We've got a customer who builds wall chargers and sells them to car park operators. They want a small robot to go with their box: it drives under a parked electric car, finds the charging receiver and charges the car by induction at 7 kW. The receiver is a plate 30 mm thick, about 200 mm across, with a 40 kHz ultrasonic beacon. Its face sits 160 to 210 mm above the ground and can be 2 degrees out of level. It only takes full power with the transmitter flat against it and centred within 10 mm. Press with 50 N at most. People get in and load the boot during a charge, so the car will settle onto the robot; the receiver survives 2 kN over its face, no more.

The wall box gives 230 V, 32 A single phase, with residual-current protection, a pilot signal and its own emergency stop. The robot drags the cable behind it: 14 mm thick, 0.4 kg a metre, 5 m of it. Floors slope up to 5 % and have 3 mm lips. It waits in a bay of 600 by 420 mm, and one person should be able to carry it, so keep it under 18 kg. Cars come in wet, so expect drips, spray and shallow puddles. Sooner or later somebody will stand on it: allow 1,000 N.

It must stop when its front touches something, have an emergency stop of its own, and let go of the car if the power fails. Plastic that carries live parts has to be V-0. We expect about 200 a year. This is mid-priced equipment: cost counts, but not ahead of safety. Processes and suppliers are up to you.

The designer's answer:

**What the car dictates**

The robot must pass under a face at 160 mm, then reach one at 210 mm. I set the lowered pad face at 137 mm and the highest point, the lidar, at 141.5 mm. That leaves 18.5 mm under the lowest car and asks for at least 73 mm of lift.

The hard case is the car coming down on a raised pad. A rigid lift would carry the car. This one has to yield below 2 kN, at any height, without power or firmware.

**Wheels under the lift**

The drive axle lies 20 mm ahead of the pad's centre. A 5 degree correction on the spot then moves the pad by under 2 mm. With the axle ahead of the whole pad, some 116 mm away, it would move 10 mm, which is all the centring error allowed. Two wheels and two castors suffice; four steered wheels would add motors for nothing.

The two 36 mm gear motors lie end to end across the body, with their tops at 53 mm. The lift plate stands over them, its underside at 57.5 mm. Power electronics fill the nose; the 24 V supply, the mains input and the control boards sit in the rear half.

**A lift that fits and gives way**

Between base plate and platform there are 89 mm. A one-stage column with about 78 mm of stroke would keep only 11 mm of guidance at the top, and more stages bring play. A scissor with 150 mm arms, going from 8 to 54 degrees, lifts 150 × (sin 54° − sin 8°) = 100 mm, so the pad reaches 237 mm.

A plain lead screw would lock under the car. I use an 8 × 2 ball screw, which a load turns back, behind a slip coupling set at 0.18 N m.

- Lifting: 2π × 0.18 × 0.9 / 0.002 = 509 N at the nut. Pad and platform weigh about 24 N. With 36 N of contact, even at the flattest angle, the need is 60 × cot 8° = 427 N. The motor is rated at 0.4 N m, so the coupling sets the limit.
- Settling: the nut yields at 2π × 0.18 / (0.002 × 0.9) = 630 N. At the top the sliding arm ends stand almost under the pad's centre and carry 84 % of its load. With a friction of 0.2 in the slide blocks above and below, the pad yields at 630 / (cot 54° − 0.34), about 1,620 N. This is the lift's design load.

Each sliding arm end then carries 0.84 × 1,620 / 2 = 680 N. At the middle hole of a 15 × 3 mm arm that is at most 680 × 44 / 95 = 315 MPa in bending. Annealed stainless could yield, so the arms are hard-rolled 301. The slider and middle pins are hardened 420. Acetal blocks run in four like aluminium rails, whose slot ends are the stops.

When lowering, the coupling slips at 0.05 N m, to spare a hand under the rim.

**A pad that finds its own level**

Three springs and a centre pin in a spherical bearing give the pad 8 mm of float and 3 degrees of tilt. Each spring has 0.79 N/mm and is compressed by 17 mm. Less the pad's 17 N, contact starts at 3 × 0.79 × 17 − 17 = 23 N and ends at 42 N with the float used up. An inductive switch sees the pin after 1.2 mm; the lift then rises 4 mm more at most, which gives 36 N.

The coil has nine turns of 8 mm² litz wire for 37 A. Below it lie ferrite sectors and a 6 mm aluminium shield, which keeps the field off the lift and spreads the heat. Soft potting leads heat into the shield, and a 40 mm fan blows on it. A glass-filled PBT cap, 1.5 mm thick, forms the face.

**Grip on a sloping floor**

Slope takes 7 N, rolling about 5 N and the cable 5 × 0.4 × 9.81 × 0.6 = 12 N: 24 N in all. Each wheel hangs on a sprung arm. The spring's 27 N acts 95 mm from the pivot and the wheel 55 mm, so with the drive's own weight a wheel presses with 55 N. At a friction of 0.5 the pair pulls 55 N, and still 37 N with both arms at their lower stops.

Pulling takes 0.42 N m a wheel, and climbing a 3 mm lip another 55 × 0.0142 = 0.78. The motors are rated at 1.5 N m. A bell-shaped hub puts the tyre's middle between the two axle bearings.

The castors slide 8 mm upward on sprung posts. The tray clears the floor by the same 8 mm, so a robot loaded at its nose or tail sits down on it. The drive wheels rise only 2.5 mm.

**From the mains to the coil**

7,000 W at 230 V is 30.4 A, so the wall's 32 A leave only 5 % for all losses. The input board has a 40 A fuse, a 2 A one for the 24 V supply, and a relay in each pole; a filter and a boost stage to 390 V follow, then a silicon carbide bridge at 85 kHz. The parts sit on an extruded heat sink with two 60 mm fans that blow out through the floor. Six capacitors share 12.7 A of 100 Hz ripple, 2.1 A each against a rating of 2.3 A, which is a thin margin. It holds only up to 85 °C and with even sharing; both must be shown before release, or cans of a higher rating fitted.

Both emergency stops lie in series with one relay's coil. When it drops, the motors lose their supply and the mains relays open, whatever the firmware does. A 24 V, 1 Ah battery lowers the pad after a power failure: the lift needs 15 W for about 9 s.

**Keeping water away from 390 V**

Water that runs in round the pad lands in a gutter and drains through a hose. A bellows closes the gap between gutter and pad. Wheels and castors turn in wells shut off from the body. The two live boards on the deck stand in tubs with rims 34 mm above the floor. Air inlets have baffles that drain outward.

**Making 200 a year**

Cover, rear panel, tray and tubs are vacuum-formed: one-sided tools suit this volume, and the shapes get leaning walls. The band is cut flat and bent hot. Gutter and pad cap are injection-moulded, and the tyres are moulded onto their hubs. PA12 brackets and wells are powder-printed; printed pieces that carry mains, link or coil voltage are of V-0 PC-ABS filament. Plates are laser-cut. The base plate is 3 mm steel, since aluminium of that thickness would bend three times as far. Pins, posts and axles are turned; swing arms, rails and blocks are milled.

**Leads, assembly and service**

The coil's leads roll in a trough beside the scissor, so they bend in one plane. The wheel motors' leads have slack for the swing arms. An anchor under the cable gland takes a pull on the cable into the base plate.

Pad, drives, lift and inverter are built as units. Castors and drives go on the base plate first, then the input and capacitor boards, bumper and outer band, then the motion board, inverter and lift. Four screws from below, reached through the tray, release the cover.

**Check against the brief**

- Receiver at 160 to 210 mm: met; 141.5 mm high, pad up to 237 mm.
- Contact of 50 N at most: missed if the pad switch fails; met by calculation while it works, 23 to 42 N. If it failed, only the slip coupling would limit the force, well above 50 N. A second pad switch, independent of the first, must also stop the lift. Opposite the first there is no room: it would reach 28 mm ahead of the pad's centre, and with the lift up the slider pin comes within 11 mm. Its place, what it senses and a lead that follows the lift have to be worked out.
- 2 degrees out of level: met. The springs move 2 mm either way about 5.2 mm of sink, inside the 8 mm float.
- Settling below 2 kN: met by calculation at 1,620 N; coupling and friction to be tested. A car at 160 mm can settle by 18 mm before its floor meets the lidar. Beyond that the body carries the car, so the buyer must say how far one settles with people and luggage in. The base plate is the weak link, with an estimated 260 MPa before the tray reaches the floor.
- 7 kW: not shown. For 7 kW in the car, all losses must stay within 32 × 230 − 7,000 = 360 W; they have to be added up, and the buyer must say whether the 7 kW count at the wall or in the car. Hours of running and temperatures to be tested.
- Centring within 10 mm: to be tested. Four ultrasonic receivers surround the pad.
- Bay of 600 × 420 mm: met, 533 × 380 mm from bumper to gland, without the cable. That needs an opening behind, to be agreed with the buyer, and the larger bumper has to fit into the 67 mm of length and 40 mm of width left.
- 18 kg: met on an estimate of 15 kg without the cable, but not shown with it, since its 2 kg are fixed to the robot. The larger bumper and the frame under the cover have to fit into the 3 kg left, or into 1 kg if the buyer counts the cable; to be weighed.
- Slope and cable: met at a friction of 0.5, 24 N against 37 N at worst; wet floors to be tested. Lips of 3 mm: torque suffices; grip to be tested. With both wheels at a lip and the full pull, each tyre needs (0.42 + 0.78) / 0.035 = 34 N but grips with 0.5 × 55 = 27.5 N at most, so the robot must take lips with a run-up, at a speed to be found by test.
- 1,000 N underfoot: missed over the nose, to be tested elsewhere. Rubber pads and two posts take a load on the lowered pad past the scissor; the formed cover is weaker. Heat sink, fans and exhaust hood leave no floor for posts beneath the nose's roof, so an earthed steel frame must bridge them, with its feet on the base plate around them, and keep a foot off the 390 V parts. It has only about 10 mm of height over the front capacitors, and the lidar's cradle and several cables are in its way; its section, its feet and the cables' new routes have to be worked out.
- Stop on touch: missed in part. The bumper senses the middle 270 mm of the front, from 21 to 40 mm above the floor. The corners have no switch and rely on the lidar, whose window, at 135 to 139.5 mm, misses anything low. The bumper must cover the front's full width and height, round both corners, with switches that trip wherever it is touched; this adds weight. The two guides slide only rearward, so guides and switches that also answer a push from the side have to be worked out. The model below has none of the changes named in this list yet, and may not be released before the bumper, the second pad switch and the steel frame are in it.
- Emergency stop: met, in the rear panel; while the robot is under a car, the wall's stop is the one in reach. Release after power failure: to be tested. After an emergency stop the lift has no supply, so the pad stays up against the car, even if the power fails too; a safe way to lower it then has to be worked out.
- Water: to be tested. The body is vented, not watertight.
- V-0 for plastic that carries live parts: met for the made pieces at mains, link and coil voltage, but for the silicone insulator; its rating and those of the potting and the other bought parts, such as the nylon cable gland, are still to be confirmed. The PA12 pieces hold only units at 24 V or less.
- Price: not costed.

design.py (build123d, millimetres) builds the pieces and their assembly, and ends with product, the parts list, where each made piece names the folder of its shop programs. Its other words: bodies: what moves as one, the first standing still; joins: how the copies of a body hold; joints: a tree, each at 0 in the pose drawn; stops: copies that meet at the end of a range; loops: pins that close a linkage; couples: gears, screws, belts and cables; followers: pushed along until they touch; rolls: how it runs on the floor; springs: their two ends; cables: drawn only; order: each copy with the way it comes from, and how far; show: about six seconds of the product at work; along: threaded on before the wire is fixed; slings: cloth or cord fast to two bodies; carries: the load of its use; yearly: how many are made in a year; spec: the ratings, loads, sizes and flows of such a product; drives: what moves each axis; tools: tool points with their payload; unit: two parts of one bought reducer or screw. Part 1 of 5:

FILE: design.py
"""Under-car inductive charging robot. The origin lies on the floor under the pad; the front is -y, the robot's left +x."""
import functools
import math

from build123d import *


FOOT = (Align.CENTER, Align.CENTER, Align.MIN)
HEAD = (Align.CENTER, Align.CENTER, Align.MAX)
SIDES = (1, -1)  # left, right
UP, DOWN, FRONT, REAR, LEFT, RIGHT = (0, 0, 1), (0, 0, -1), (0, -1, 0), (0, 1, 0), (1, 0, 0), (-1, 0, 0)


def sin(degrees):
    return math.sin(math.radians(degrees))


def cos(degrees):
    return math.cos(math.radians(degrees))


def tan(degrees):
    return math.tan(math.radians(degrees))


def both(*points):
    """Each point with its mirror image in x."""
    return [(side * x, *rest) for x, *rest in points for side in SIDES]


def ring(radius, count, start=0):
    return [(radius * cos(start + k * 360 / count), radius * sin(start + k * 360 / count)) for k in range(count)]


# ---------------------------------------------------------------- Skin
WALL = 3
TRAY_Z, FOOT_Z, BRIM_Z, BAND_Z, SEAM_Z, TOP_Z = 8, 14.5, 33.5, 36.5, 77, 136
SEAM_GAP, STEP_GAP, TRAY_GAP = 0.4, 1, 2.2
FOAM_T, GASKET_T = 3, 2  # foam strips, free and squeezed
STEP_ARC, STEP_H, STEP_R = 24.6, 4.5, 2  # the raised middle of the band's front: degrees to each side, height, corners
NOSE_Y, NOSE_R = -306, 322
CORNER_X, CORNER_R = 158, 12
WAIST = (175.5, -135)  # where the curved side turns straight
HIP = (190, 80)  # the widest place
FLANK, COVER_FLANK = 12, 13  # degrees by which the rear flanks turn in
REAR_CORNER_Y = 168
TAIL_Y = 182
LEAN = 12  # of the cover's walls
TAIL_LEAN = 18  # by which the rear panel tucks under
DRAFT = 3  # of the tray's walls
ROOF_Y, ROOF_R = -40, 950  # where the roof starts to fall, and its radius
BEVEL = 30
CREASES = [(-290, 127), (-243, 135), (-180, 142), (-115, 148), (-50, 153), (20, 157.5), (84, 160), (150, 161)]  # y, x of the roof's edge
BROW_Y, BROW_R, BROW_BEVEL = -278, 425, 31  # the front bevel: where it meets the roof, its radius there, its slope
NAPE_Y, NAPE_R, NAPE_BEVEL = 116, 415, 16.5  # the rear bevel, likewise
SHOULDER = [(161, 85, TOP_Z), (181, 85, 124), (164, 155, 116)]  # the facet over each rear flank
CREASE_R = 5
LIDAR_Y, LIDAR_D, LIDAR_TOP = -150, 40, 141.5
LIDAR_LID, LIDAR_WINDOW = 2, (4.5, 0.4)  # the rim of its lid; height and depth of the window that runs round under it
PLINTH_Z, PLINTH_R, PLINTH_FLARE, PLINTH_LEAN, PLINTH_EDGE = 133, 29, 22, 15, 3.5
PAD_D, PAD_GAP, PAD_TOP = 196, 2, 137
FOOT_CHAMFER = 6.5
HEEL_Y, HEEL = 50, (135, 146)  # where the tray's foot leaves the side, and its rear corner
BUMPER_ARC, BUMPER_Z, BUMPER_TOP, BUMPER_PROUD = 24.6, 21.5, 40.5, 3  # degrees of the nose to each side; heights
BUMPER_SLANT, BUMPER_GAP, BUMPER_CORNER = 41, 0.5, 2
CARRIER_Z, SILL_GAP = BUMPER_Z - 0.3, 1  # the carrier reaches lower than the rubber, which so never drags on the sill
VENT_W, VENT_H, VENT_Z, VENT_FIRST, VENT_PITCH, VENTS = 6, 12, 91, 10, 15, 4
PORT_D = 5
PORTS = both((80, -112)) + both((70, 135))  # sound holes
PANEL_SEAM = ((108, SEAM_Z), (150, BAND_Z))  # y, z at the ends of the rear panel's seam
TUCK = (SEAM_Z - BAND_Z) * tan(TAIL_LEAN)
BAND_TOP, TRAY_TOP = SEAM_Z - SEAM_GAP, BAND_Z - TRAY_GAP
NOSE_CENTRE = NOSE_Y + NOSE_R
COVER_NOTCH_X, COVER_NOTCH_Z = NOSE_R * sin(STEP_ARC) + STEP_GAP, BAND_TOP + STEP_H + STEP_GAP
TRAY_NOTCH_X, TRAY_NOTCH_Z = 123.3, CARRIER_Z - SILL_GAP
LIDAR_HOLE = LIDAR_D + 2

# ---------------------------------------------------------------- Fasteners
PITCH = {2.5: 0.45, 3: 0.5, 4: 0.7, 5: 0.8, 6: 1, 8: 1.25}
CLEAR = {2.5: 2.9, 3: 3.4, 4: 4.5}
SINK = {3: 6.8, 4: 9}  # countersinks for ISO 10642
PILOT = {2.2: 1.8, 2.9: 2.3, 3.5: 2.8}  # for screws that cut their thread in plastic
CLINCH_HOLE = 4.2  # for M3 clinch nuts and standoffs
LEAD_IN, SPIGOT_PLAY, MOULD_DRAFT = 0.4, 0.1, 0.7
SEAT_GRIP, BUSH_GRIP, GLUE_GAP = 0.01, 0.04, 0.3  # bearing seats are M7; plastic bushes come oversize for an H7 hole
DOWEL_GRIP = 0.03  # by which a dowel's hole is reamed under size
M3_DEEP, M4_DEEP, SHORT_THREAD = 9, 11, 7  # blind threads
PEG_D, PEG_HOLE, PEG_OUT, PEG_L, SHORT_PEG_L = 3, 3.05, 2.5, 8, 6  # dowels that place a unit on its plate: their hole in it, and how far they stand out

# ---------------------------------------------------------------- Base plate and what stands on it
PLATE_T, PLATE_INSET = 3, 11
PLATE_Z = TRAY_Z + WALL
DECK = PLATE_Z + PLATE_T
TRAY_SCREWS = both((148, -165), (128, -256), (106, 140))
LUG_W, LUG_T, LUG_BACK, LUG_STUD = 24, 3, 11, 23  # band lugs: width, thickness; upright and stud behind the band's inside
LUG_PAD = (44, 62)
LUG_SIDE_YS, LUG_NOSE_ARC = (-113, 36), 14
PANEL_LUG_X, PANEL_LUG_W, PANEL_LUG_L, PANEL_LUG_STUD, PANEL_LUG_TOE = 68, 16, 56, 12, 19  # panel lugs: place, width, leg; stud and toe ahead of the heel
STRAP, STRAP_AT = (36, 27), (47, 56)  # behind the rear panel's seams; along the flank, and height
ANCHOR_STUDS = both((18.5, 146))
EARTH_STUDS, TAG_REACH, TAG_H, TAG_T = both((44, 147)), 9, 14, 1  # the supply's and the pad's; a tag's barrel, and its thickness
EARTH_TAG = dict(eye=9.5, thick=TAG_T, neck=5, barrel=6.6, high=TAG_H)
PILOT_TAG = dict(eye=8, thick=0.5, neck=3, barrel=3.6, high=10)  # for the pilot's thin return; it lies on the pad's tag, under the same nut
FRONT_BOSSES, REAR_BOSSES = both((75, -240)), both((143, 46))
BOSS_D, BOSS_HEAD, BOSS_ACCESS = 14, 24, 10
GLAND_Z, GLAND_HOLE, GLAND_L, GLAND_THREAD, GLAND_SEAT = 56.5, 25.2, 48, 15, 3.3  # for an M25 x 1.5 gland; its seat behind the panel's outside
ANCHOR_W, ANCHOR_TOE, ANCHOR_HEAD, BEND_R = 48, 141, 17, 3  # the cable anchor: width, front edge, height over the gland, bend
BUTTON_X, BUTTON_D, BUTTON_HOLE, BUTTON_SEAT = 46, 16, 16.2, 3.1  # emergency stop and main switch, in 16 mm holes to IEC 60947-5-1; their nuts' seat
BUTTON_COLLAR, BUTTON_NUT, BUTTON_THREAD, BUTTON_STEM, BUTTON_PANEL = (20, 5), (20, 4), 9.5, 13, 2  # the last is the panel of their data sheet
CONTACTS, CONTACTS_DEEP, CONTACT_TAG, CONTACT_PITCH = (8.5, 17.8), 28, (2.8, 0.5, 6), (8.8, 13.3)  # a contact block; a solder tag, and the tags' grid
STOP_HEAD, STOP_RISE, STOP_TRAVEL, KNOB = (30, 14), 27, 4, (18, 5, 12)
GRILLE_X, GRILLE_Z, GRILLE_PITCH, GRILLE_SLOTS, GRILLE_SLOT = 86, 54.5, 8, 9, (24, 5)
THIN = 1.6  # walls of wells, baffles and guards
GRILLE_BAFFLE, GRILLE_R, GRILLE_FILTER = (74, 18), 920, (27, 6)  # width inside and depth; its rim's radius; the mat's height and thickness
VENT_BAFFLE, VENT_FILTER = (54, 11), (17, 5)
SEAM_SEAL, SEAM_SEAL_ZS, SQUEEZE = 2, (SEAM_Z - 7, SEAM_Z + 10), 0.5  # the last for its lip, and for the filter mats in their pockets
HEEL_CUT = (189, 22), (111, 170)  # the base plate's edge along the tray's undercut corner
HOLDER_D, HOLDER_H, RECEIVER_D, RECEIVER_H = 20, 11, 14, 9

# ---------------------------------------------------------------- Wheel drives
AXLE_Y, TRACK, WHEEL_D, TYRE_W, RIM_D = -20, 300, 70, 20, 58
AXLE_Z = WHEEL_D / 2
MOTOR_X = 118  # the gear motor's face; the lengths below count outward from it
WHEEL_MOTOR = dict(d=36, gear=39.5, can=57, encoder=14, shaft=8, flat=7, reach=20, boss=22, boss_h=2.5, circle=28, deep=7)
ARM_T, ARM_R, PIVOT_R, TAIL_H, TAIL_END, TAIL_HOLE = 17.8, 20, 10, 12, 48, 7.5
PIVOT_BACK, SPRING_OUT, SWING = 55, 40, 2.6  # pivot ahead of the axle, spring behind it; degrees each way
PIVOT_Y, POST_Y, POST_X = AXLE_Y - PIVOT_BACK, AXLE_Y + SPRING_OUT, MOTOR_X + ARM_T / 2
PIVOT_BUSH, PIVOT_PIN = (10, 12, 7, 18), 20  # bore, outside, length, flange; shoulder length
PIVOT_THREAD, PIVOT_THREAD_L, PIVOT_NECK_L, PIVOT_HEAD = 8, 13, 2.8, (16, 7)  # ISO 7379 shoulder screw, set with thread locker
PIVOT_BLOCK, PIVOT_PITCH, PIVOT_PEG_PITCH = (14, 40, 31), 14, 32
PIVOT_FACE = MOTOR_X - 1.1
PIVOT_SCREWS, PIVOT_PEGS = (both(*[(PIVOT_FACE - PIVOT_BLOCK[0] / 2, PIVOT_Y + k * pitch / 2) for k in SIDES]) for pitch in (PIVOT_PITCH, PIVOT_PEG_PITCH))
HOUSING_D, HOUSING_FROM, HOUSING_TO = 36, 15.8, 44
BEARING_6900, BEARING_RING = (10, 22, 6), 13.8
CLIP_AT, CLIP_GROOVE = 29, (23, 1.1)  # DIN 472 ring 22 x 1 between the bearings
BEARINGS_AT = (CLIP_AT - BEARING_6900[2], CLIP_AT + CLIP_GROOVE[1])
SEAL_SLEEVE, SEAL_SLEEVE_AT, SEAL_W = (10, 14, 13), BEARINGS_AT[1] + BEARING_6900[2], 4  # the wheel's screw clamps hub, sleeve, inner rings and shim against the collar
AXLE_HEAD_D, AXLE_HEAD_FROM, AXLE_HEAD_TO, AXLE_COLLAR_D = 18, 3.5, 22.5, 13
GRUB_AT, GRUB_HOLE = 10.5, 5
HEX_AF, HEX_PLAY = 8, 0.12  # across the hub's flats, and by how much the axle's are less; the wheel's screw clamps the hub
WEB_FROM, WEB_TO, WEB_R = SEAL_SLEEVE_AT + SEAL_SLEEVE[2], 57, 18
HEX_FROM, AXLE_END, AXLE_BORE = WEB_FROM - 0.5, WEB_TO - 0.4, WHEEL_MOTOR["reach"] - AXLE_HEAD_FROM + 0.5
TYRE_AT = TRACK / 2 - MOTOR_X
RIM_WALL, RIM_CONE, TYRE_KEY = 4, 3, (3, 1)
POST_D, POST_FOOT_D, POST_TOP, CAP_D, CAP_T, SLEEVE_D = 6, 14, 67, 16, 3, 9
DROOP_Z = AXLE_Z - (PIVOT_BACK + SPRING_OUT + POST_FOOT_D / 2) * tan(SWING) - TAIL_H / 2 / cos(SWING)
BUMP_Z = AXLE_Z + (PIVOT_BACK + SPRING_OUT + SLEEVE_D / 2) * tan(SWING) + TAIL_H / 2 / cos(SWING)
WHEEL_SPRING = dict(wire=1.2, outer=13, active_coils=5, free_length=37, fitted_length=POST_TOP - AXLE_Z - TAIL_H / 2)
ARM_SLOT_X, ARM_SLOT_L, ARM_SLOT_R = 116, 66, 18  # in the base plate
WELL_X, WELL_L, WELL_TOP, WELL_EAR, WELL_FORK = 136.6, 76, 74, (3, 14), 8.6  # wheel wells: inner wall, room inside; ears, and their forks round the standoffs
WELL_HOLE = (HOUSING_D + 5.6, HOUSING_D + 1)  # in which the bearing housing swings
WIPER, LIP_T, LIP_PRESS = (35, 49), 1, 0.2  # the rubber washer that covers that hole, stretched over the housing; thickness of such lips, and how far they are bent
WHEEL_SLOT, WHEEL_SLOT_RS = (WELL_X + THIN, 173, 58), (5, 14)  # in the tray: from x, to x, length; its inner corners, and the outer ones, which keep off the foot's chamfer

# ---------------------------------------------------------------- Castors
CASTOR_YS, CASTOR_H, CASTOR_WHEEL, CASTOR_TRAIL, CASTOR_HOLE = (-255, 108), 40, (30, 13), 11, 58
CASTOR_PLATE, CASTOR_PITCH = (40, 36, 2), (31, 27)
CASTOR_TRAVEL, CASTOR_POST_X, CASTOR_EAR = 8, 40, (15, 22)  # as much as the tray clears the floor; the ears' diameter and height
CASTOR_COLLAR, CASTOR_WELL_D = (55, 14), 59  # the collar's bore and height; the bore of the well that slides over it
CASTOR_POST_D, CASTOR_STOP_D, CASTOR_HEAD = 8, 10, (16, 2.5)
CASTOR_POSTS = [(side * CASTOR_POST_X, y) for y in CASTOR_YS for side in SIDES]
CASTOR_SEAT = DECK + CASTOR_EAR[1]
# The front castor has two of the wheels' springs, 55 N together, and rests on its stop under 21; the rear one gives at 16 N, so that the wheels keep the floor in a hollow
CASTOR_SPRING = dict(wire=0.9, outer=13, active_coils=6, free_length=39, fitted_length=WHEEL_SPRING["fitted_length"])
CASTOR_TOP = CASTOR_SEAT + CASTOR_SPRING["fitted_length"]

# ---------------------------------------------------------------- Scissor lift
SCISSOR, SCISSOR_W, SCISSOR_T, SHUT, OPEN = 150, 15, 3, 8, 54
HALF = SCISSOR * cos(SHUT) / 2
STROKE = SCISSOR * (cos(SHUT) - cos(OPEN))  # of the nut
LIFT_Z = 57.5
LIFT_DECK = LIFT_Z + PLATE_T
LIFT_PLATE, MOTOR_SLOT, KEY_WINDOW = (130, 196), 20, (16, 22)
LIFT_EARS = (68, -86, 0), (75, -6, 28), (-73, -54, 78)  # under the end switches, the air hose and the trough: to x, from y, to y
LIFT_POSTS, LIFT_POST_D = both((22, -62), (22, 72)), 12
RAIL_T, RAIL_FOOT, RAIL_TOP, RAIL_ENDS, RAIL_CORNER, RAIL_SLOT, RAIL_SCREWS, RAIL_TAP = 8, 11, 9, (-84, 82), 4, 10, (8, 44), 11
RAIL_PEGS, RAIL_WAY, RAIL_WAY_D = (-60, 62), (36, -4.3), 5  # its dowels; the hole for the pad switch's lead
LOW_Z = LIFT_DECK + RAIL_FOOT  # lower pins and lead screw
HIGH_Z = LOW_Z + SCISSOR * sin(SHUT)
PIN_D, PIN_SHANK, PIN_HEAD, PIN_GROOVE, PIN_TIP = 6, 5.96, (9, 1.6), (5, 0.75), 1  # groove for a DIN 6799 clip
BUSH, BUSH_FLANGE, SHIM, PLAY = (6, 8, 4, 12), 1, 2, 0.1
UPPER_RAIL_X = 14
INNER_X = UPPER_RAIL_X + RAIL_T / 2 + SHIM + 2 * PLAY + BUSH_FLANGE  # inner face of the inner arms
OUTER_X = INNER_X + SCISSOR_T + SHIM + 2 * PLAY  # inner face of the outer arms
LOWER_RAIL_X = OUTER_X + SCISSOR_T + BUSH_FLANGE + SHIM + 2 * PLAY + RAIL_T / 2
INNER_END, OUTER_END = INNER_X + SCISSOR_T + PLAY, OUTER_X + SCISSOR_T + BUSH_FLANGE + PLAY
CROSSBAR_X, RAIL_END = INNER_X - BUSH_FLANGE - PLAY, LOWER_RAIL_X + RAIL_T / 2 + PLAY
GRIPS = dict(middle=OUTER_END - CROSSBAR_X, foot=RAIL_END - OUTER_X + PLAY, top=2 * INNER_END, slider=2 * OUTER_END)
SHOE_L, SHOE_DEPTH, SHOE_BORE, SHOE_FLANGE = 14, 7.5, 5.92, (16, 14, OUTER_X - UPPER_RAIL_X - RAIL_T / 2 - 2 * PLAY)
SHOE_PLAY = 0.2  # of the tongue in its slot, before the pressed-in pin swells it
SLOT_L = SHOE_L + STROKE
CROSSBAR, DOWEL_FROM, DOWEL_L, SWITCH_DOWEL_L = (20, 12), 10, 32, 45
LEAD, SCREW_D, SCREW_FROM, SCREW_TO = 2, 8, -90, 28  # ball screw 8 x 2, which a load on the pad turns back
NUT = dict(flange=27, flats=18, flange_t=4, barrel=14, length=16, circle=21)
NUT_SCREWS = both(*[(NUT["circle"] / 2 * cos(30), k * NUT["circle"] / 2 * sin(30)) for k in SIDES])
NUT_HOLE = NUT["barrel"] + 0.2
BLOCK, BLOCK_PITCH = (32, 22, 14), 24  # bearing block: width, height, thickness; it starts at y = 0
BEARING_706, BEARING_706_RING, RIB_BORE = (6, 17, 6), 9.2, 14  # two, back to back, against a rib in the block
LOCK_Y = BLOCK[2] + 1
# The coupling slips at 0.18 N m when lifting: a car that settles pushes the pad down with 630 N at the nut. With the slide blocks' friction that is
# 510 N on a pad 200 high and SETTLING_LOAD at the top, which the arms of hard-rolled stainless and the hardened pins bear twice over.
# The base plate bends with 260 MPa until the tray lies on the floor, at about 1500 N; so no wheel carries more than 670 N.
# When lowering it slips at 0.05 N m, 75 N on what lies under the pad's rim.
COUPLING, COUPLING_Y, COUPLING_HUB, SETTLING_LOAD = (16, 22), 20.5, 6, 1620
BRACKET, BRACKET_PITCH, LIFT_MOTOR_Y = (34, 22, 8), 27, 51
LIFT_MOTOR = dict(d=28, gear=33, can=47, encoder=12, shaft=6, flat=5.5, reach=16, boss=16, boss_h=2, circle=22, deep=5)
BLOCK_SCREWS, BRACKET_SCREWS = both((BLOCK_PITCH / 2, BLOCK[2] / 2)), both((BRACKET_PITCH / 2, LIFT_MOTOR_Y - BRACKET[2] / 2))
LOWER_RAIL_SCREWS, UPPER_RAIL_SCREWS, LOWER_RAIL_PEGS, UPPER_RAIL_PEGS = (both(*[(x, y) for y in ys]) for ys in (RAIL_SCREWS, RAIL_PEGS) for x in (LOWER_RAIL_X, UPPER_RAIL_X))
SENSOR, SENSOR_REACH = (23, 8, 7.4), 19  # size; from its screw to the end that senses
END_SWITCHES = [(63, -HALF - 3), (63, STROKE - HALF + 3)]  # they look up at the long dowel, clear of the rail, and see it just before the slot ends
REST, REST_T, FRONT_REST_T = (32, 8), 0.8, 1.6  # pads under the upper rails: a load on the lowered pad goes through them, not through the scissor
REST_POST, REST_POSTS = (8, 91.5), both((82 * cos(10), 82 * sin(10)))  # under the pad's rim, for a foot that treads beside the rails

# ---------------------------------------------------------------- Platform, pad and bellows
PLATFORM_D, PLATFORM_T, PLATFORM_Z = 152, 5, HIGH_Z + RAIL_FOOT
PLATFORM_TOP = PLATFORM_Z + PLATFORM_T
BALL = dict(bore=8, outside=16, width=8, ring=5, ball=13)
BALL_SEAT = BALL["outside"] + 0.03  # with room for retaining compound
BALL_Z = PLATFORM_Z + PLATFORM_T / 2
FLOAT, TILT = 8, 3
CUPS, CUP_D, CUP_BORE, CUP_FLANGE, CUP_FLOOR, CUP_HOLE = ring(58, 3, 90), 16, 13.2, (20, 1.5), 2, 7.2
CUP_GROOVE, CUP_CLIP_Z = (15.2, 1.1), PLATFORM_Z - PLAY  # for a DIN 471 ring 16 x 1; the groove's top
PAD_Z = PLATFORM_TOP + CUP_FLANGE[1] + FLOAT
PAD_STUD, PAD_PIN = 20, 26  # lengths of the shoulder screws and the centre pin
CUP_Z = PAD_Z - PAD_STUD
PAD_SPRING = dict(wire=0.9, outer=12, active_coils=6, free_length=35, fitted_length=PAD_STUD - CUP_FLOOR)
PAD_SWITCH, SADDLE = (0, BALL["bore"] / 2 + 1.2 + SENSOR_REACH), (19.4, 19, 3)  # it sees the centre pin once that has sunk by 1.2; a touch anywhere on the pad sinks it by 2.6 or more
PAD_EARTH, PLATFORM_NOTCH = (-54.2, 20), (-43, -8, 28)  # the notch that the leads pass: x, from y, to y
PAD_FAN, PAD_FAN_AT = dict(size=40, thick=10, pitch=32, bore=37.4, hub=21, hole=3.5), (53, 4)  # blows on the shield, which takes the coil's 35 W
PAD_FAN_SCREWS = [(PAD_FAN_AT[0] + k * PAD_FAN["pitch"] / 2, PAD_FAN_AT[1] - k * PAD_FAN["pitch"] / 2) for k in SIDES]
# The fan draws the body's air from under the lift plate through a hose; the warm air leaves by the bellows' open foot
AIR_HOSE, AIR_HOSE_AT, AIR_CUFF, AIR_PLEATS, FUNNEL_H, FUNNEL_FLOOR = (24, 30), (58.5, 11), 26, 26, 8, 2
FUNNEL_Z = PLATFORM_Z - PAD_FAN["thick"] - FUNNEL_H
CAP_SKIN, CAP_SKIRT = 1.5, 1.7
SHIELD_D, SHIELD_T = 190.6, 6  # potting fills the 0.8 that is left all round and under the cap
FERRITE, FERRITE_GAP, FERRITES = (14, 93, 5), 8, 6  # inner and outer radius, thickness
FORMER_Z = PAD_Z + SHIELD_T + FERRITE[2]
LITZ, LITZ_BEND, COIL_R, COIL_PITCH, COIL_TURNS, COIL_START, COIL_FLOOR = 4.8, 15, 35, 6, 9, 180, 0.9
COIL_GROOVE, FORMER_T, FORMER_CHAMFER = 5, 5.8, 1
FERRITE_CORNER = (73, -4), (80, -47)  # cut off one sector, where the outer tail turns in
THERMISTOR, THERMISTOR_AT, THERMISTOR_HOLE = (7, 6, 5), (48, 42), 14  # across flats, head, stud; it is screwed under the earthed shield
LEAD_XS, LEAD_SLOT, LEAD_SLOT_X = (-52.7, -58.2), (44, 10), -55.5  # both tails run along a gap in the ferrite, then down through shield and platform
LEAD_SLEEVE, LEAD_SLEEVE_Y = (16, 13, 15), 2.5  # room inside, and length under the shield
TROUGH, TROUGH_X, TROUGH_YS, TROUGH_FLOOR = (17.5, 24.5), -57.75, (-12, 68), 2  # the leads' loop rolls in it: width inside and height
CLAMP, CLAMP_Y, CLAMP_PITCH, TROUGH_END = (29, 10, 10), -46, 22, 8
TROUGH_SCREWS = [(TROUGH_X, TROUGH_YS[1] + TROUGH_END / 2)] + [(TROUGH_X + side * CLAMP_PITCH / 2, CLAMP_Y) for side in SIDES]
PAD_KEY_HOLE, EARTH_LEAD = 12, 3.2
GUTTER_Z, GUTTER_IN, GUTTER_OUT, GUTTER_BOSS = 87, 91, 114.5, 6.5
GUTTER_FLOOR = GUTTER_Z + WALL
BELLOWS_IN, BELLOWS_OUT, BELLOWS_T, PLEATS = 91, 97, 0.6, 14
TOP_RING, FOOT_RING, RING_T, RING_SCREWS = (79, 87), (99, 107), 3, 6
TOP_SCREWS, FOOT_SCREWS = ring(sum(TOP_RING) / 2, RING_SCREWS), ring(sum(FOOT_RING) / 2, RING_SCREWS)
LEGS, RING_BOSSES, LEG_L, RING_PILOT = [p for p in FOOT_SCREWS if abs(p[1]) > 1], both((sum(FOOT_RING) / 2, 0)), 25, 8
DRAIN, HOSE, SPIGOT = (-107, 20), (6, 8), (6.6, 9, 4)  # the spigot's diameter, length and bore
LEAD_TIE, SLACK_Y = (70, 80), 31  # holds the leads of thermistor, pad switch and pad fan where their slack begins; that lies behind the air hose
LIDAR_BASE, LIDAR_Z, LIDAR_SCREWS, CRADLE_D = (LIDAR_D, 13), 110, ring(15, 3, 90), 52
LIDAR_CORD, LIDAR_GLAND, LIDAR_SEAL_Z = 2.5, (44, 3), 16  # an O-ring, squeezed by a fifth; its groove, and its height over the lidar's foot
LIDAR_WALL, LIDAR_PLAY = 1.5, 0.5  # of the fixed window, and of the head that turns inside it

# ---------------------------------------------------------------- Bumper
GUIDE_X, GUIDE_Z, BUMPER_TRAVEL = 109, 31, 2.7
CARRIER_T, CARRIER_BOSS, CARRIER_SEAT, CARRIER_BACK, CARRIER_BORE, STRIP_HOLE = 3.8, 13, -286, -279, 6.5, 8
CARRIER_CHORD, CARRIER_WEB = -290, 4
BUMPER_SEAL = (26.1, 18, 43.5), (24.1, 24, 37.7)  # its outer and inner edge: degrees to each side, from z, to z
GUIDE_D, GUIDE_COLLAR, STRIKER_L, STRIKER_OUT = 6, (11, 8), 8, 1.5
GUIDE_FACE = CARRIER_BACK + GUIDE_COLLAR[1] + BUMPER_TRAVEL
GUIDE_BLOCK, GUIDE_POCKET, GUIDE_TIP = (28, 20, 26), (9.6, 12), 2.5
GUIDE_NOSE, GUIDE_PLAY, GUIDE_YAW, GUIDE_PEGS = (17, 7.2), 0.3, 1.2, [(9, 16), (-9, 16)]  # the nose bears the collar, 27 ahead of the bore's end, and leaves it room sideways
GUIDE_END = GUIDE_FACE + GUIDE_BLOCK[1] + GUIDE_TIP
GUIDE_L, GUIDE_SCREWS = GUIDE_END - CARRIER_BACK, [(9, 8), (-9, 8)]
BUMPER_SPRING = dict(wire=0.6, outer=9, active_coils=6, free_length=24, fitted_length=BUMPER_TRAVEL + GUIDE_POCKET[1])
SWITCH, SWITCH_PITCH, SWITCH_TAGS, SWITCH_FREE, SWITCH_ASIDE = (19.8, 10.2, 6.4), 9.5, 8, 11.21, 6.5
LEVER_HINGE, LEVER_L, LEVER_RISE = (-8.6, 7.6), 16, 12.5
SWITCH_Y, SWITCH_Z = GUIDE_END + STRIKER_OUT + SWITCH_FREE, GUIDE_Z - SWITCH[2] / 2

# ---------------------------------------------------------------- Power, cooling and control
SINK_L, SINK_W, SINK_H, SINK_BASE, SINK_SIDE, FIN_T, FINS = 170, 120, 45, 8, 6, 2, 17
SINK_X, SINK_Y, SINK_TAP = -7, -162, 6.5
SINK_TOP = DECK + SINK_H
SINK_FEET = both(*[(70, k * (SINK_W - SINK_SIDE) / 2) for k in SIDES])  # these and the following count from the sink's middle
SINK_PEGS = [(k * 55, k * (SINK_W - SINK_SIDE) / 2) for k in SIDES]
SINK_PEG_HOLE = 3.3  # in the base plate; these dowels stand far apart, and only lead the sink onto its screws
DUCT_SCREWS = both((SINK_L / 2 - 5, 40), (SINK_L / 2 - 5, -40))
INVERTER, INVERTER_HOLES, INVERTER_LIFT = (146, 112), both((68, 51), (68, -51)), 8
TRANSISTORS = [(x, -42) for x in (-52, -31, -10, 11, 32)]  # the screws of the bridge's four and the boost stage's one
DIODE, RECTIFIER, DEVICE_ACCESS = (53, -42), (34, 6), 6.4
TO247, TO247_LEGS, TO247_REACH = (15.9, 21, 5), (-5.45, 0, 5.45), 20
GBJ, GBJ_LEGS, GBJ_REACH = (30, 20, 4.6), (12.5, 2.5, -5, -12.5), 18  # plus, the two of the mains, minus
TRANSFORMER, TRANSFORMER_AT, TRANSFORMER_BAR, TRANSFORMER_PINS = (14, 20, 12), (-4.5, -1), [(-3, -6), (-3, 6)], [(5.2, -1.25), (5.2, 1.25)]
INSULATOR, INSULATOR_T = (126, 112), 0.5
LINK_BOARD, LINK_AT, LINK_HOLES = (66, 128), (-116, SINK_Y), [(x, k * y) for x, y in ((0, 31.5), (20, 26)) for k in SIDES]  # on the exhaust hood
LINK_CAPACITOR, LINK_PITCH, LINK_ROW = (30, 35), 10, 31.5
LINK_CAPACITORS = [(column * LINK_ROW / 2, k * row * LINK_ROW) for column, row in ((-1, 0.5), (-1, 1.5), (1, 1.5)) for k in SIDES]
SINK_FAN = dict(size=60, thick=25, pitch=50, bore=57, hub=31, hole=4.3)
FAN, FAN_T, FAN_PITCH, FAN_BORE = (SINK_FAN[key] for key in ("size", "thick", "pitch", "bore"))
DUCT_L, DUCT_WALL, HOOD_L = 16, 2, 38
FAN_X, FAN_Z = SINK_X + SINK_L / 2 + DUCT_L, DECK + FAN / 2 + 0.5
FAN_YS = [SINK_Y + k * (FAN / 2 + 0.25) for k in SIDES]
EXHAUST, EXHAUST_SLOT = [(SINK_X - SINK_L / 2 - HOOD_L / 2 + 1, SINK_Y + k * 11) for k in (-4.5, -3.5, -2.5, -1.5, -0.5, 0.5, 1.5, 2.5, 3.5, 4.5)], (32, 8)
BOARD_T, BOARD_Z = 1.6, PLATE_Z + 10
INPUT_BOARD, INPUT_AT = (70, 94), (93, 80)
MOTION_BOARD, MOTION_AT, MOTION_TAIL = (74, 94), (-95, 80), 10  # its tail overhangs the rear standoffs
CAPACITOR_BOARD, CAPACITOR_AT = (68, 54), (-66, -71)
TUB_GAP, TUB_WALL, TUB_H, TUB_R = 0.3, 1, 20, 2  # round the two live boards on the deck; the gap counts at the floor
# Terminals and plugs, from each board's middle: x, y, and for a plug its turn
TERMINAL_H, PLUG_H = 6.5, 6
INPUT_PLUGS = {"line in": (-24, 26), "neutral in": (-24, 10), "line out": (25, -26), "neutral out": (-25, -26), "auxiliary": (0, 23, 0), "relays": (0, -42.5, 0)}
CAPACITOR_PLUGS = {"bridge": (-24, -8), "coil": (-24, 8)}
INVERTER_PLUGS = {"line": (50, 38.5), "neutral": (19, 39), "choke in": (63, 24), "choke out": (66, -19), "leg A": (-36, 24), "leg B": (-5, 24), "control": (-68, 26, 90),
                  "link plus": (-66, -12), "link minus": (-66, 3)}
LINK_PLUGS = {name: (26, INVERTER_PLUGS[name][1]) for name in ("link plus", "link minus")}
MOTION_PLUGS = {
    "left wheel": (32.5, -27, 90), "right wheel": (32.5, -7.5, 90), "lift": (32.5, 12, 90), "supply": (31, 29, 90),
    "inverter": (-15, -43, 0), "bumper": (-5.2, -42.5, 0), "fan 1": (2.5, -43, 0), "fan 2": (10, -43, 0), "pad fan": (17.5, -43, 0),
    "receiver 1": (-33, -32, 270), "receiver 2": (-33, -24.5, 270), "receiver 3": (-33, -17, 270), "receiver 4": (-33, -9.5, 270),
    "thermistor": (-33, -2, 270), "pad switch": (-33, 6.5, 270), "low end": (-33, 16, 270), "high end": (-33, 25.5, 270),
    "computer": (-14, 42.5, 180), "pilot": (2, 43, 180), "relays": (14, 43, 180), "stop": (8, 52.5, 180),
}
COMPUTER, COMPUTER_HOLES, COMPUTER_LIFT = (56, 85), both((24.5, 19), (24.5, -39)), 25
SUPPLY, SUPPLY_AT, SUPPLY_HOLES = (103, 62, 40), (0, 32), both((40, 22), (40, -22))  # 24 V, 150 W
CHOKE, CHOKE_AT = (56, 40), (70, -71)
FILTER, FILTER_AT, FILTER_HOLES, FILTER_LIFT = (48, 100, 42), (141, -32), both((13, -58)) + [(0, 58)], 65  # over the left wheel
FILTER_Z, FLANGE_L = DECK + FILTER_LIFT, 128
BATTERY, BATTERY_AT, BATTERY_SOCKETS = (44, 106, 40), (-FILTER_AT[0], FILTER_AT[1]), (17, 9)  # over the right wheel; its sockets in and out
FILTER_TERMINALS, FILTER_TERMINAL_Z = both((13, FILTER[1] / 2), (4.5, -FILTER[1] / 2)), 24  # line, load
FILTER_EARTH, FILTER_EARTH_L = (11, FILTER[1] / 2, 9), 10  # the M4 stud on its case
FILTER_EARTH_STUD = (FILTER_AT[0] + FILTER_EARTH[0], 68)  # where that is led to in the base plate


def corner_holes(size):
    return both((size[0] / 2 - 4, size[1] / 2 - 4), (size[0] / 2 - 4, 4 - size[1] / 2))


def moved(points, x, y):
    return [(x + u, y + v) for u, v in points]


def facing(point, way, x_dir=None):
    """The place at point whose z runs along way."""
    return Location(Plane(point, x_dir=x_dir, z_dir=way))


BOARD_POSTS = moved(corner_holes(INPUT_BOARD), *INPUT_AT) + moved(corner_holes(MOTION_BOARD), *MOTION_AT) + moved(corner_holes(CAPACITOR_BOARD), *CAPACITOR_AT)
GUIDE_FEET, GUIDE_PEG_HOLES = ([p for side in SIDES for p in moved(points, side * GUIDE_X, GUIDE_FACE)] for points in (GUIDE_SCREWS, GUIDE_PEGS))


# ================================================================ Shapes of the skin
def nose_y(x, radius=NOSE_R):
    return NOSE_CENTRE - math.sqrt(radius**2 - x**2)


def side_x(y):
    return WAIST[0] + (HIP[0] - WAIST[0]) * (y - WAIST[1]) / (HIP[1] - WAIST[1])


def roof_z(y):
    return TOP_Z - ROOF_R + math.sqrt(ROOF_R**2 - min(y - ROOF_Y, 0) ** 2)


def flank_x(y, flank=FLANK):
    return HIP[0] - (y - HIP[1]) * tan(flank)


def plan(inset=0.0, flank=FLANK, tuck=0.0, radius=CORNER_R):
    """The body's outline from above, moved inward by inset and shortened at the rear by tuck, with rounded corners."""
    corner, rear = (CORNER_X, nose_y(CORNER_X)), (flank_x(REAR_CORNER_Y - tuck, flank), REAR_CORNER_Y - tuck)
    with BuildSketch() as outline:
        with BuildLine():
            side = Line(HIP, WAIST)
            TangentArc(WAIST, corner, tangent=side % 1)
            Line(HIP, rear)
            mirror(about=Plane.YZ)
            ThreePointArc(corner, (0, NOSE_Y), (-corner[0], corner[1]))
            ThreePointArc(rear, (0, TAIL_Y - tuck), (-rear[0], rear[1]))
        make_face()
        if inset:
            offset(amount=-inset, kind=Kind.INTERSECTION)
        fillet([v for v in outline.vertices() if abs(v.Y - WAIST[1]) > 30], radius)
    return outline.face()


def at_height(z, face):
    return face.moved(Location((0, 0, z)))


def cone(y, radius, z, slope, inset):
    """A blunt cone about a vertical at y, which has this radius at height z."""
    radius_at = lambda h: radius - inset / sin(slope) - (h - z) / tan(slope)
    low, high = SEAM_Z - 30, TOP_Z + 10
    return Solid.make_cone(radius_at(low), radius_at(high), high - low, Plane((0, y, low), x_dir=(1, 0, 0), z_dir=(0, 0, 1)))


def roof_block(inset):
    """All that lies under the roof."""
    with BuildPart() as block:
        with BuildSketch(Plane.YZ):
            with BuildLine():
                radius, fall = ROOF_R - inset, 18
                front = (ROOF_Y - radius * sin(fall), TOP_Z - ROOF_R + radius * cos(fall))
                TangentArc((ROOF_Y, TOP_Z - inset), front, tangent=(-1, 0))
                Polyline(front, (front[0], 0), (220, 0), (220, TOP_Z - inset), (ROOF_Y, TOP_Z - inset))
            make_face()
        extrude(amount=220, both=True)
    return block.part


def side_bevel(inset):
    """All that lies over the left bevel."""
    with BuildPart() as wedge:
        for y, x in CREASES:
            z = roof_z(y) - inset / cos(BEVEL) / cos(math.degrees(math.asin(min(y - ROOF_Y, 0) / ROOF_R)))
            with BuildSketch(Plane.XZ.offset(-y)):
                Polygon((x - 25, z + 25 * tan(BEVEL)), (x + 45, z - 45 * tan(BEVEL)), (x + 45, z + 60), (x - 25, z + 60), align=None)
        loft()
    return wedge.part


def plinth(inset):
    """The teardrop round the lidar, which runs out into the roof."""
    with BuildPart() as drop:
        for z in (PLINTH_Z - 18, PLINTH_Z - inset):
            radius = PLINTH_R - inset / cos(PLINTH_LEAN) + (PLINTH_Z - z) * tan(PLINTH_LEAN)
            x, y = radius * cos(PLINTH_FLARE), LIDAR_Y - radius * sin(PLINTH_FLARE)
            back = (x + (-PAD_D / 2 - y) * tan(PLINTH_FLARE), -PAD_D / 2)
            with BuildSketch(Plane.XY.offset(z)):
                with BuildLine():
                    ThreePointArc((-x, y), (0, LIDAR_Y - radius), (x, y))
                    Polyline((x, y), back, (-back[0], back[1]), (-x, y))
                make_face()
        loft(ruled=True)
        fillet(drop.edges().group_by(Axis.Z)[-1].sort_by(Axis.Y)[:-1], PLINTH_EDGE - inset)
    return drop.part


def creases(solid, above, degrees=8):
    """The edges, sharper than degrees, that reach over this height."""
    meeting = {}
    for face in solid.faces():
        for edge in face.edges():
            meeting.setdefault(edge, []).append(face.normal_at(edge @ 0.5))
    return [edge for edge, normals in meeting.items() if len(normals) == 2 and normals[0].get_angle(normals[1]) > degrees and edge.bounding_box().max.Z > above + 0.1]


@functools.cache
def cover_body(inset=0.0, foot=SEAM_Z):
    """The top cover as a solid from foot upward, with all faces moved inward by inset."""
    a, b, c = map(Vector, SHOULDER)
    normal = (b - a).cross(c - a).normalized()
    facet = Plane(a - normal * inset, z_dir=normal)
    with BuildPart() as body:
        loft([at_height(z, plan(inset / cos(LEAN) + (z - SEAM_Z) * tan(LEAN), COVER_FLANK, radius=CORNER_R - inset)) for z in (foot, TOP_Z + 2)], ruled=True)
        add(roof_block(inset), mode=Mode.INTERSECT)
        bevel = side_bevel(inset)
        add([bevel, bevel.mirror(Plane.YZ)], mode=Mode.SUBTRACT)
        add(cone(BROW_Y + BROW_R, BROW_R, roof_z(BROW_Y), BROW_BEVEL, inset), mode=Mode.INTERSECT)
        add(cone(NAPE_Y - NAPE_R, NAPE_R, TOP_Z, NAPE_BEVEL, inset), mode=Mode.INTERSECT)
        for side in SIDES:
            split(bisect_by=Plane((side * facet.origin.X, facet.origin.Y, facet.origin.Z), z_dir=(side * normal.X, normal.Y, normal.Z)), keep=Keep.BOTTOM)
        fillet(creases(body.part, foot), CREASE_R - inset)
        add(plinth(inset))
    return body.part


def heel_facets(inset):
    """Under the tray's left rear corner: two facets, and narrow ones along the rear wall and the flank, where the sheet rounds off. Their normals point outward."""
    start, hip = Vector(side_x(HEEL_Y), HEEL_Y, FOOT_Z), Vector(*HIP, BRIM_Z)
    heel, end = Vector(*HEEL, FOOT_Z), Vector(flank_x(REAR_CORNER_Y - TUCK), REAR_CORNER_Y - TUCK, BRIM_Z)
    front, rear = (normal.normalized() * (1 if normal.Z < 0 else -1) for normal in ((heel - start).cross(hip - start), (end - heel).cross(hip - heel)))
    tail, flank = ((rear + Vector(cos(way), sin(way), -sin(DRAFT))).normalized() for way in (82, FLANK))
    return [Plane(point - normal * (inset + more), z_dir=normal) for point, normal, more in ((hip, front, 0), (hip, rear, 0), (end, tail, WALL), (hip, flank, 0.8))]


@functools.cache
def tray_body(inset=0.0, top=TRAY_TOP):
    """The tray as a solid up to top: a chamfered foot, walls, and undercut rear corners."""
    outline = lambda z, more=0: at_height(z, plan(inset + (BAND_Z - max(z, FOOT_Z)) * tan(DRAFT) + more, tuck=TUCK, radius=CORNER_R - inset))
    mitre, (front, rear, tail, flank) = inset * tan(22.5), heel_facets(inset)
    with BuildPart() as body:
        loft([outline(TRAY_Z + inset, FOOT_CHAMFER - inset + mitre), outline(FOOT_Z + mitre), outline(top)], ruled=True)
        for facets in ((front, rear), (tail,), (front, flank)):
            wedge = Solid.make_box(180, 200, 60, Plane((70, 10, 0)))
            for facet in facets:
                wedge = wedge.split(facet, Keep.TOP)
            add([wedge, wedge.mirror(Plane.YZ)], mode=Mode.SUBTRACT)
    return body.part


def tail_plan(inset, z):
    """The outline at a height of the band. The inset counts square to the leaning rear wall."""
    return at_height(z, plan(inset, tuck=(SEAM_Z - z) * tan(TAIL_LEAN) + inset / cos(TAIL_LEAN) - inset, radius=CORNER_R - inset))


@functools.cache
def tail_body(inset, low=BAND_Z, high=BAND_TOP):
    """The body between two heights of the band, tucked under at the rear."""
    return Solid.make_loft([tail_plan(inset, z).outer_wire() for z in (low, high)], ruled=True)


def flank_plane(side, flank=FLANK, lean=0):
    """On a rear flank: the origin at the hip on the seam, x rearward, y upward."""
    outward = Vector(side * cos(flank) * cos(lean), sin(flank) * cos(lean), sin(lean))
    return Plane((side * HIP[0], HIP[1], SEAM_Z), x_dir=(-side * sin(flank), cos(flank), 0), z_dir=outward * side)


def seam_run(z):
    """How far along the flank the rear panel begins at this height."""
    (y0, z0), (y1, z1) = PANEL_SEAM
    return (y0 + (y1 - y0) * (z - z0) / (z1 - z0) - HIP[1]) / cos(FLANK)


def behind_seam(shift):
    """All that lies behind the rear panel's seams, when these are moved rearward by shift."""
    with BuildPart() as rear:
        with Locations((0, 150, 0)):
            Box(420, 200, 100, align=FOOT)
        for side in SIDES:
            low, high = (flank_plane(side).from_local_coords((seam_run(z) + shift, z - SEAM_Z, 0)) for z in (BAND_Z, SEAM_Z))
            split(bisect_by=Plane(low, z_dir=(high - low).cross(flank_plane(side).z_dir)), keep=Keep.TOP)
    return rear.part


def nose_sector(degrees, inner=NOSE_R - 10, outer=NOSE_R + 10):
    """A strip along the nose, so many degrees to each side."""
    point = lambda radius, angle: (radius * sin(angle), NOSE_CENTRE - radius * cos(angle))
    with BuildSketch() as strip:
        with BuildLine():
            for radius in (inner, outer):
                ThreePointArc(*(point(radius, angle) for angle in (-degrees, 0, degrees)))
            for angle in (-degrees, degrees):
                Line(point(inner, angle), point(outer, angle))
        make_face()
    return strip.face()


def under_cover(x, y):
    """The place on the cover's inside over x, y, with z along its normal."""
    point, normal = max(cover_body(WALL, SEAM_Z - 5).find_intersection_points(Axis((x, y, 0), UP)), key=lambda hit: hit[0].Z)
    return facing(point, normal if normal.Z > 0 else -normal)


def on_tail(x, z, inset=0.0):
    """The place on the rear wall at x and z, when that is moved inward by inset: y upward, z outward."""
    point, normal = max(tail_body(inset).find_intersection_points(Axis((x, 0, z), REAR)), key=lambda hit: hit[0].Y)
    outward = normal if normal.Y > 0 else -normal
    return facing(point, outward, Vector(UP).cross(outward))


def inside_skin(gap):
    """All under the cover that keeps this gap to tray, band and seam seal."""
    with BuildPart() as room:
        for inset, top in ((WALL + gap, SEAM_SEAL_ZS[0] - gap), (WALL + SEAM_SEAL + gap, SEAM_Z + 1)):
            extrude(plan(inset, radius=CORNER_R - WALL), amount=top, dir=UP)
        add(tray_body(WALL + gap, SEAM_Z + 2), mode=Mode.INTERSECT)
    return room.part


# ================================================================ Features
def tapped(d, depth):
    """A blind thread at the current locations, with its core hole three pitches deeper."""
    Cylinder(d / 2, depth, align=HEAD, mode=Mode.SUBTRACT)
    Cylinder((d - PITCH[d]) / 2, depth + 3 * PITCH[d], align=HEAD, mode=Mode.SUBTRACT)


def blind(d, depth):
    Cylinder(d / 2, depth, align=HEAD, mode=Mode.SUBTRACT)


def countersunk(d, depth):
    blind(CLEAR[d], depth)
    Cone(CLEAR[d] / 2, SINK[d] / 2, (SINK[d] - CLEAR[d]) / 2, align=HEAD, mode=Mode.SUBTRACT)


def lead_in(d):
    """The chamfer at the mouth of a seat."""
    Cone(d / 2, d / 2 + LEAD_IN, LEAD_IN, align=HEAD, mode=Mode.SUBTRACT)


def peg_seat(length):
    """For a dowel that is pressed in to the hole's floor."""
    blind(PEG_D - DOWEL_GRIP, length - PEG_OUT)


def on(z, points, way=UP):
    """Places at these x, y and height z that face this way."""
    return [facing((x, y, z), way, LEFT) for x, y in points]


def section(*points):
    """Half of a round piece's section, from radius and height."""
    with BuildSketch(Plane.XZ) as half:
        Polygon(*points, align=None)
    return half.sketch


def lug_places():
    """On the band's inside: x along the band, y inward."""
    slant = math.degrees(math.atan2(HIP[0] - WAIST[0], HIP[1] - WAIST[1]))
    sides = [Location((side * side_x(y), y, DECK), (0, 0, side * (90 - slant))) * Pos(0, WALL) for y in LUG_SIDE_YS for side in SIDES]
    chord = math.sqrt((NOSE_R - WALL) ** 2 - (LUG_W / 2) ** 2)
    return sides + [Location((0, NOSE_CENTRE, DECK), (0, 0, side * LUG_NOSE_ARC)) * Pos(0, -chord) for side in SIDES]

def panel_lug_places():
    """Where the rear panel's inside would meet the deck: x along the panel, y outward."""
    walls = [Plane(on_tail(side * PANEL_LUG_X, GLAND_Z, WALL + SPIGOT_PLAY)) for side in SIDES]
    return [facing((wall.origin.X, wall.origin.Y, DECK), UP, -wall.x_dir) * Pos(0, (DECK - GLAND_Z) * tan(TAIL_LEAN)) for wall in walls]


LUG_STUDS = [tuple((place * Pos(0, LUG_STUD)).position)[:2] for place in lug_places()]
PANEL_STUDS = [tuple((place * Pos(0, -PANEL_LUG_STUD)).position)[:2] for place in panel_lug_places()]
FILTER_STUDS, BATTERY_STUDS = moved(FILTER_HOLES, *FILTER_AT), moved(FILTER_HOLES, *BATTERY_AT)
STUDS = LUG_STUDS + PANEL_STUDS + ANCHOR_STUDS + EARTH_STUDS + FILTER_STUDS + BATTERY_STUDS + [FILTER_EARTH_STUD]
PLATE_PEGS, PLATE_SINK_PEGS = PIVOT_PEGS + GUIDE_PEG_HOLES, moved(SINK_PEGS, SINK_X, SINK_Y)
PLATE_M3 = moved(SINK_FEET, SINK_X, SINK_Y) + moved(SUPPLY_HOLES, *SUPPLY_AT) + GUIDE_FEET
PLATE_M4 = PIVOT_SCREWS + both((POST_X, POST_Y)) + CASTOR_POSTS + LIFT_POSTS + REST_POSTS + FRONT_BOSSES + REAR_BOSSES + [CHOKE_AT]
GLAND_PLACE = facing((0, TAIL_Y - (SEAM_Z - GLAND_Z) * tan(TAIL_LEAN), GLAND_Z), (0, cos(TAIL_LEAN), -sin(TAIL_LEAN)), LEFT)
ANCHOR_PLACE = GLAND_PLACE * Pos(0, 0, -GLAND_SEAT)
ANCHOR_RISE = (ANCHOR_PLACE.position.Z - DECK) / cos(TAIL_LEAN)  # from the anchor's heel to the gland
ANCHOR_HEEL = ANCHOR_PLACE.position.Y - ANCHOR_RISE * sin(TAIL_LEAN)
STOP_PLACE, MAIN_PLACE = (on_tail(side * BUTTON_X, GLAND_Z) for side in SIDES)
PANEL_END = Plane(Vector(0, *PANEL_SEAM[0]) + (0, SEAM_GAP, 0), x_dir=LEFT, z_dir=(Vector(0, *PANEL_SEAM[0]) - Vector(0, *PANEL_SEAM[1])).cross(Vector(LEFT)))
FILTER_TAG = facing(Vector(*FILTER_AT, FILTER_Z) + FILTER_EARTH, REAR, RIGHT)
PILOT_PLACE = facing((*EARTH_STUDS[1], DECK + TAG_T), UP, REAR)


# ================================================================ Covers
def vent_slots():
    """A flank's slots, in its plane."""
    with BuildSketch() as slots:
        with Locations([(VENT_FIRST + k * VENT_PITCH, (VENT_Z - SEAM_Z) / cos(LEAN)) for k in range(VENTS)]):
            SlotOverall(VENT_H, VENT_W, rotation=90)
    return slots.sketch


def vent_places():
    """On the cover's inside, under the middle of each flank's slots: y upward, z inward."""
    middle, foot = VENT_FIRST + (VENTS - 1) * VENT_PITCH / 2, (VENT_Z - SEAM_Z) / cos(LEAN) - VENT_H / 2
    planes = [flank_plane(side, COVER_FLANK, LEAN) for side in SIDES]
    return [facing(plane.from_local_coords((middle, foot, -side * WALL)), plane.z_dir * -side, plane.x_dir * -side) for side, plane in zip(SIDES, planes)]


def grille_slots():
    """Both grilles' slots, in the gland's plane."""
    middles = [on_tail(*at).position for at in both(*[(GRILLE_X + k * GRILLE_PITCH, GRILLE_Z) for k in range(GRILLE_SLOTS)])]
    with BuildSketch() as slots:
        with Locations([tuple(Plane(GLAND_PLACE).to_local_coords(middle))[:2] for middle in middles]):
            SlotOverall(*GRILLE_SLOT, rotation=90)
    return slots.sketch


def grille_places():
    """On the rear panel's inside, under the middle of each grille: y upward, z inward."""
    x, z = GRILLE_X + (GRILLE_SLOTS - 1) * GRILLE_PITCH / 2, GRILLE_Z - GRILLE_SLOT[0] / 2 * cos(TAIL_LEAN)
    return [on_tail(side * x, z, WALL) * Rot(0, 180, 0) for side in SIDES]


def baffle_room(width, depth, high, wall=0.0):
    """Behind slots, and open at the top: air rises out of it, and water runs back out of the slots."""
    return Solid.make_box(width + 2 * wall, high + wall, depth + wall, Plane((-width / 2 - wall, -wall, 0)))


def make_vent_baffle():
    """Bonded behind a flank's slots"""
    high = VENT_FILTER[0] + 3
    with BuildPart() as baffle:
        add(baffle_room(*VENT_BAFFLE, high, THIN))
        add(baffle_room(*VENT_BAFFLE, high), mode=Mode.SUBTRACT)
    return baffle.part


def make_grille_baffle():
    """Bonded behind a grille, whose curve its rim follows"""
    with BuildPart() as baffle:
        add(baffle_room(*GRILLE_BAFFLE, GRILLE_FILTER[0], THIN))
        add(baffle_room(*GRILLE_BAFFLE, GRILLE_FILTER[0]), mode=Mode.SUBTRACT)
        with Locations(facing((0, 0, GRILLE_R), REAR, UP)):
            Cylinder(GRILLE_R, 4 * GRILLE_FILTER[0], mode=Mode.INTERSECT)
    return baffle.part


def filter_mat(width, high, thick):
    with BuildPart() as mat:
        Box(width + 2 * SQUEEZE, high, thick, align=(Align.CENTER, Align.MIN, Align.MIN))
    return mat.part


def make_seam_seal():
    """Stuck all round inside the top edge of band and rear panel; the cover comes down over its lip and is centred by it"""
    low, high = SEAM_SEAL_ZS
    with BuildPart() as seal:
        for inset, mode in ((WALL, Mode.ADD), (WALL + SEAM_SEAL, Mode.SUBTRACT)):
            foot = [tail_plan(inset, z) for z in (low, SEAM_Z - SEAM_SEAL)]
            lip = [at_height(z, plan(inset - out + (z - SEAM_Z) * tan(LEAN), COVER_FLANK, radius=CORNER_R - inset + out)) for z, out in ((SEAM_Z, 0), (high, SQUEEZE))]
            loft(foot + lip, ruled=True, mode=mode)
        add([place * Pos(0, 0, -WALL) * baffle_room(*VENT_BAFFLE, VENT_H, THIN + SQUEEZE) for place in vent_places()], mode=Mode.SUBTRACT)  # its lip is trimmed under the vents
        with Locations(GLAND_PLACE):  # and its foot over the cable anchor
            Box(ANCHOR_W, 2 * ANCHOR_HEAD, 4 * WALL, align=HEAD, mode=Mode.SUBTRACT)
    return seal.part


def make_tray_seal():
    """Stuck under band and rear panel; the tray squeezes it by a good quarter"""
    with BuildPart() as seal:
        with BuildSketch(Plane.XY.offset(BAND_Z)):
            add(plan(tuck=TUCK))
            add([plan(WALL, tuck=TUCK, radius=CORNER_R - WALL), nose_sector(BUMPER_ARC + BUMPER_GAP)], mode=Mode.SUBTRACT)
        extrude(amount=FOAM_T, dir=DOWN)
    return seal.part


def make_top_cover():
    with BuildPart() as cover:
        add(cover_body())
        add(cover_body(WALL, SEAM_Z - 5), mode=Mode.SUBTRACT)
        with BuildSketch(Plane.XY.offset(TOP_Z + 1)):
            Circle(PAD_D / 2 + PAD_GAP)
            with Locations((0, LIDAR_Y)):
                Circle(LIDAR_HOLE / 2)
            with Locations(PORTS):
                Circle(PORT_D / 2)
        extrude(amount=-20, mode=Mode.SUBTRACT)
        with BuildSketch(Plane.XZ.offset(-NOSE_Y + 5)):  # the stepped seam
            with Locations((0, COVER_NOTCH_Z - 10)):
                RectangleRounded(2 * COVER_NOTCH_X, 20, STEP_R)
        extrude(amount=-60, mode=Mode.SUBTRACT)
        for side in SIDES:
            extrude(flank_plane(side, COVER_FLANK, LEAN) * vent_slots(), amount=2 * WALL, both=True, mode=Mode.SUBTRACT)
    return cover.part


def make_band():
    with BuildPart() as band:
        extrude(at_height(BAND_Z, plan() - plan(WALL, radius=CORNER_R - WALL)), amount=BAND_TOP + STEP_H - BAND_Z, dir=UP)
        add(behind_seam(-SEAM_GAP), mode=Mode.SUBTRACT)
        with BuildSketch(Plane.XY.offset(BAND_TOP)):
            Rectangle(500, 700)
            add(nose_sector(STEP_ARC), mode=Mode.SUBTRACT)
        extrude(amount=STEP_H, mode=Mode.SUBTRACT)
        extrude(at_height(BAND_Z, nose_sector(BUMPER_ARC + BUMPER_GAP)), amount=BUMPER_TOP + BUMPER_GAP - BAND_Z, dir=UP, mode=Mode.SUBTRACT)
        corners = [e for e in band.edges().filter_by(GeomType.LINE) if e.length < WALL + 0.1 and e.center().Y < -200]
        fillet([e for e in corners if min(abs(e.center().Z - z) for z in (BAND_TOP + STEP_H, BUMPER_TOP + BUMPER_GAP)) < 0.01], STEP_R)
    return band.part


def floor_openings():
    """What base plate and tray both have: castor holes, exhaust slots and the drain."""
    with BuildSketch() as openings:
        with Locations([(0, y) for y in CASTOR_YS]):
            Circle(CASTOR_HOLE / 2)
        with Locations(EXHAUST):
            SlotOverall(*EXHAUST_SLOT)
        with Locations(DRAIN):
            Circle(HOSE[1] / 2 + 0.5)
    return openings.sketch


def wheel_slots():
    start, end, length = WHEEL_SLOT
    with BuildSketch() as slots:
        with Locations(both(((start + end) / 2, AXLE_Y))):
            Rectangle(end - start, length)
        for x, radius in zip((start, end), WHEEL_SLOT_RS):
            fillet([v for v in slots.vertices() if math.isclose(abs(v.X), x)], radius)
    return slots.sketch


def make_tray():
    with BuildPart() as tray:
        add(tray_body())
        add(tray_body(WALL, BAND_Z + 5), mode=Mode.SUBTRACT)
        extrude(floor_openings() + wheel_slots(), amount=FOOT_Z + 2, mode=Mode.SUBTRACT)
        with BuildSketch(Plane.XZ.offset(-NOSE_Y + 5)):  # the bumper's window
            flare = TRAY_NOTCH_X + (BAND_Z - TRAY_NOTCH_Z) * tan(BUMPER_SLANT)
            Polygon((-TRAY_NOTCH_X, TRAY_NOTCH_Z), (TRAY_NOTCH_X, TRAY_NOTCH_Z), (flare, BAND_Z), (-flare, BAND_Z), align=None)
        extrude(amount=-60, mode=Mode.SUBTRACT)
        with Locations(on(TRAY_Z, TRAY_SCREWS, DOWN)):
            countersunk(3, WALL)
        with Locations(on(TRAY_Z, FRONT_BOSSES + REAR_BOSSES, DOWN)):  # the cover comes off with the tray in place
            blind(BOSS_ACCESS, WALL)
    return tray.part


def make_rear_panel():
    with BuildPart() as panel:
        add(tail_body(0))
        add(tail_body(WALL, BAND_Z - 1, BAND_TOP + 1), mode=Mode.SUBTRACT)
        split(bisect_by=PANEL_END)
        extrude(Plane(GLAND_PLACE) * grille_slots(), amount=-20, mode=Mode.SUBTRACT)
        for d, places in ((GLAND_HOLE, [GLAND_PLACE]), (BUTTON_HOLE, [STOP_PLACE, MAIN_PLACE])):
            with Locations(places):
                Cylinder(d / 2, 4 * WALL, mode=Mode.SUBTRACT)
    return panel.part
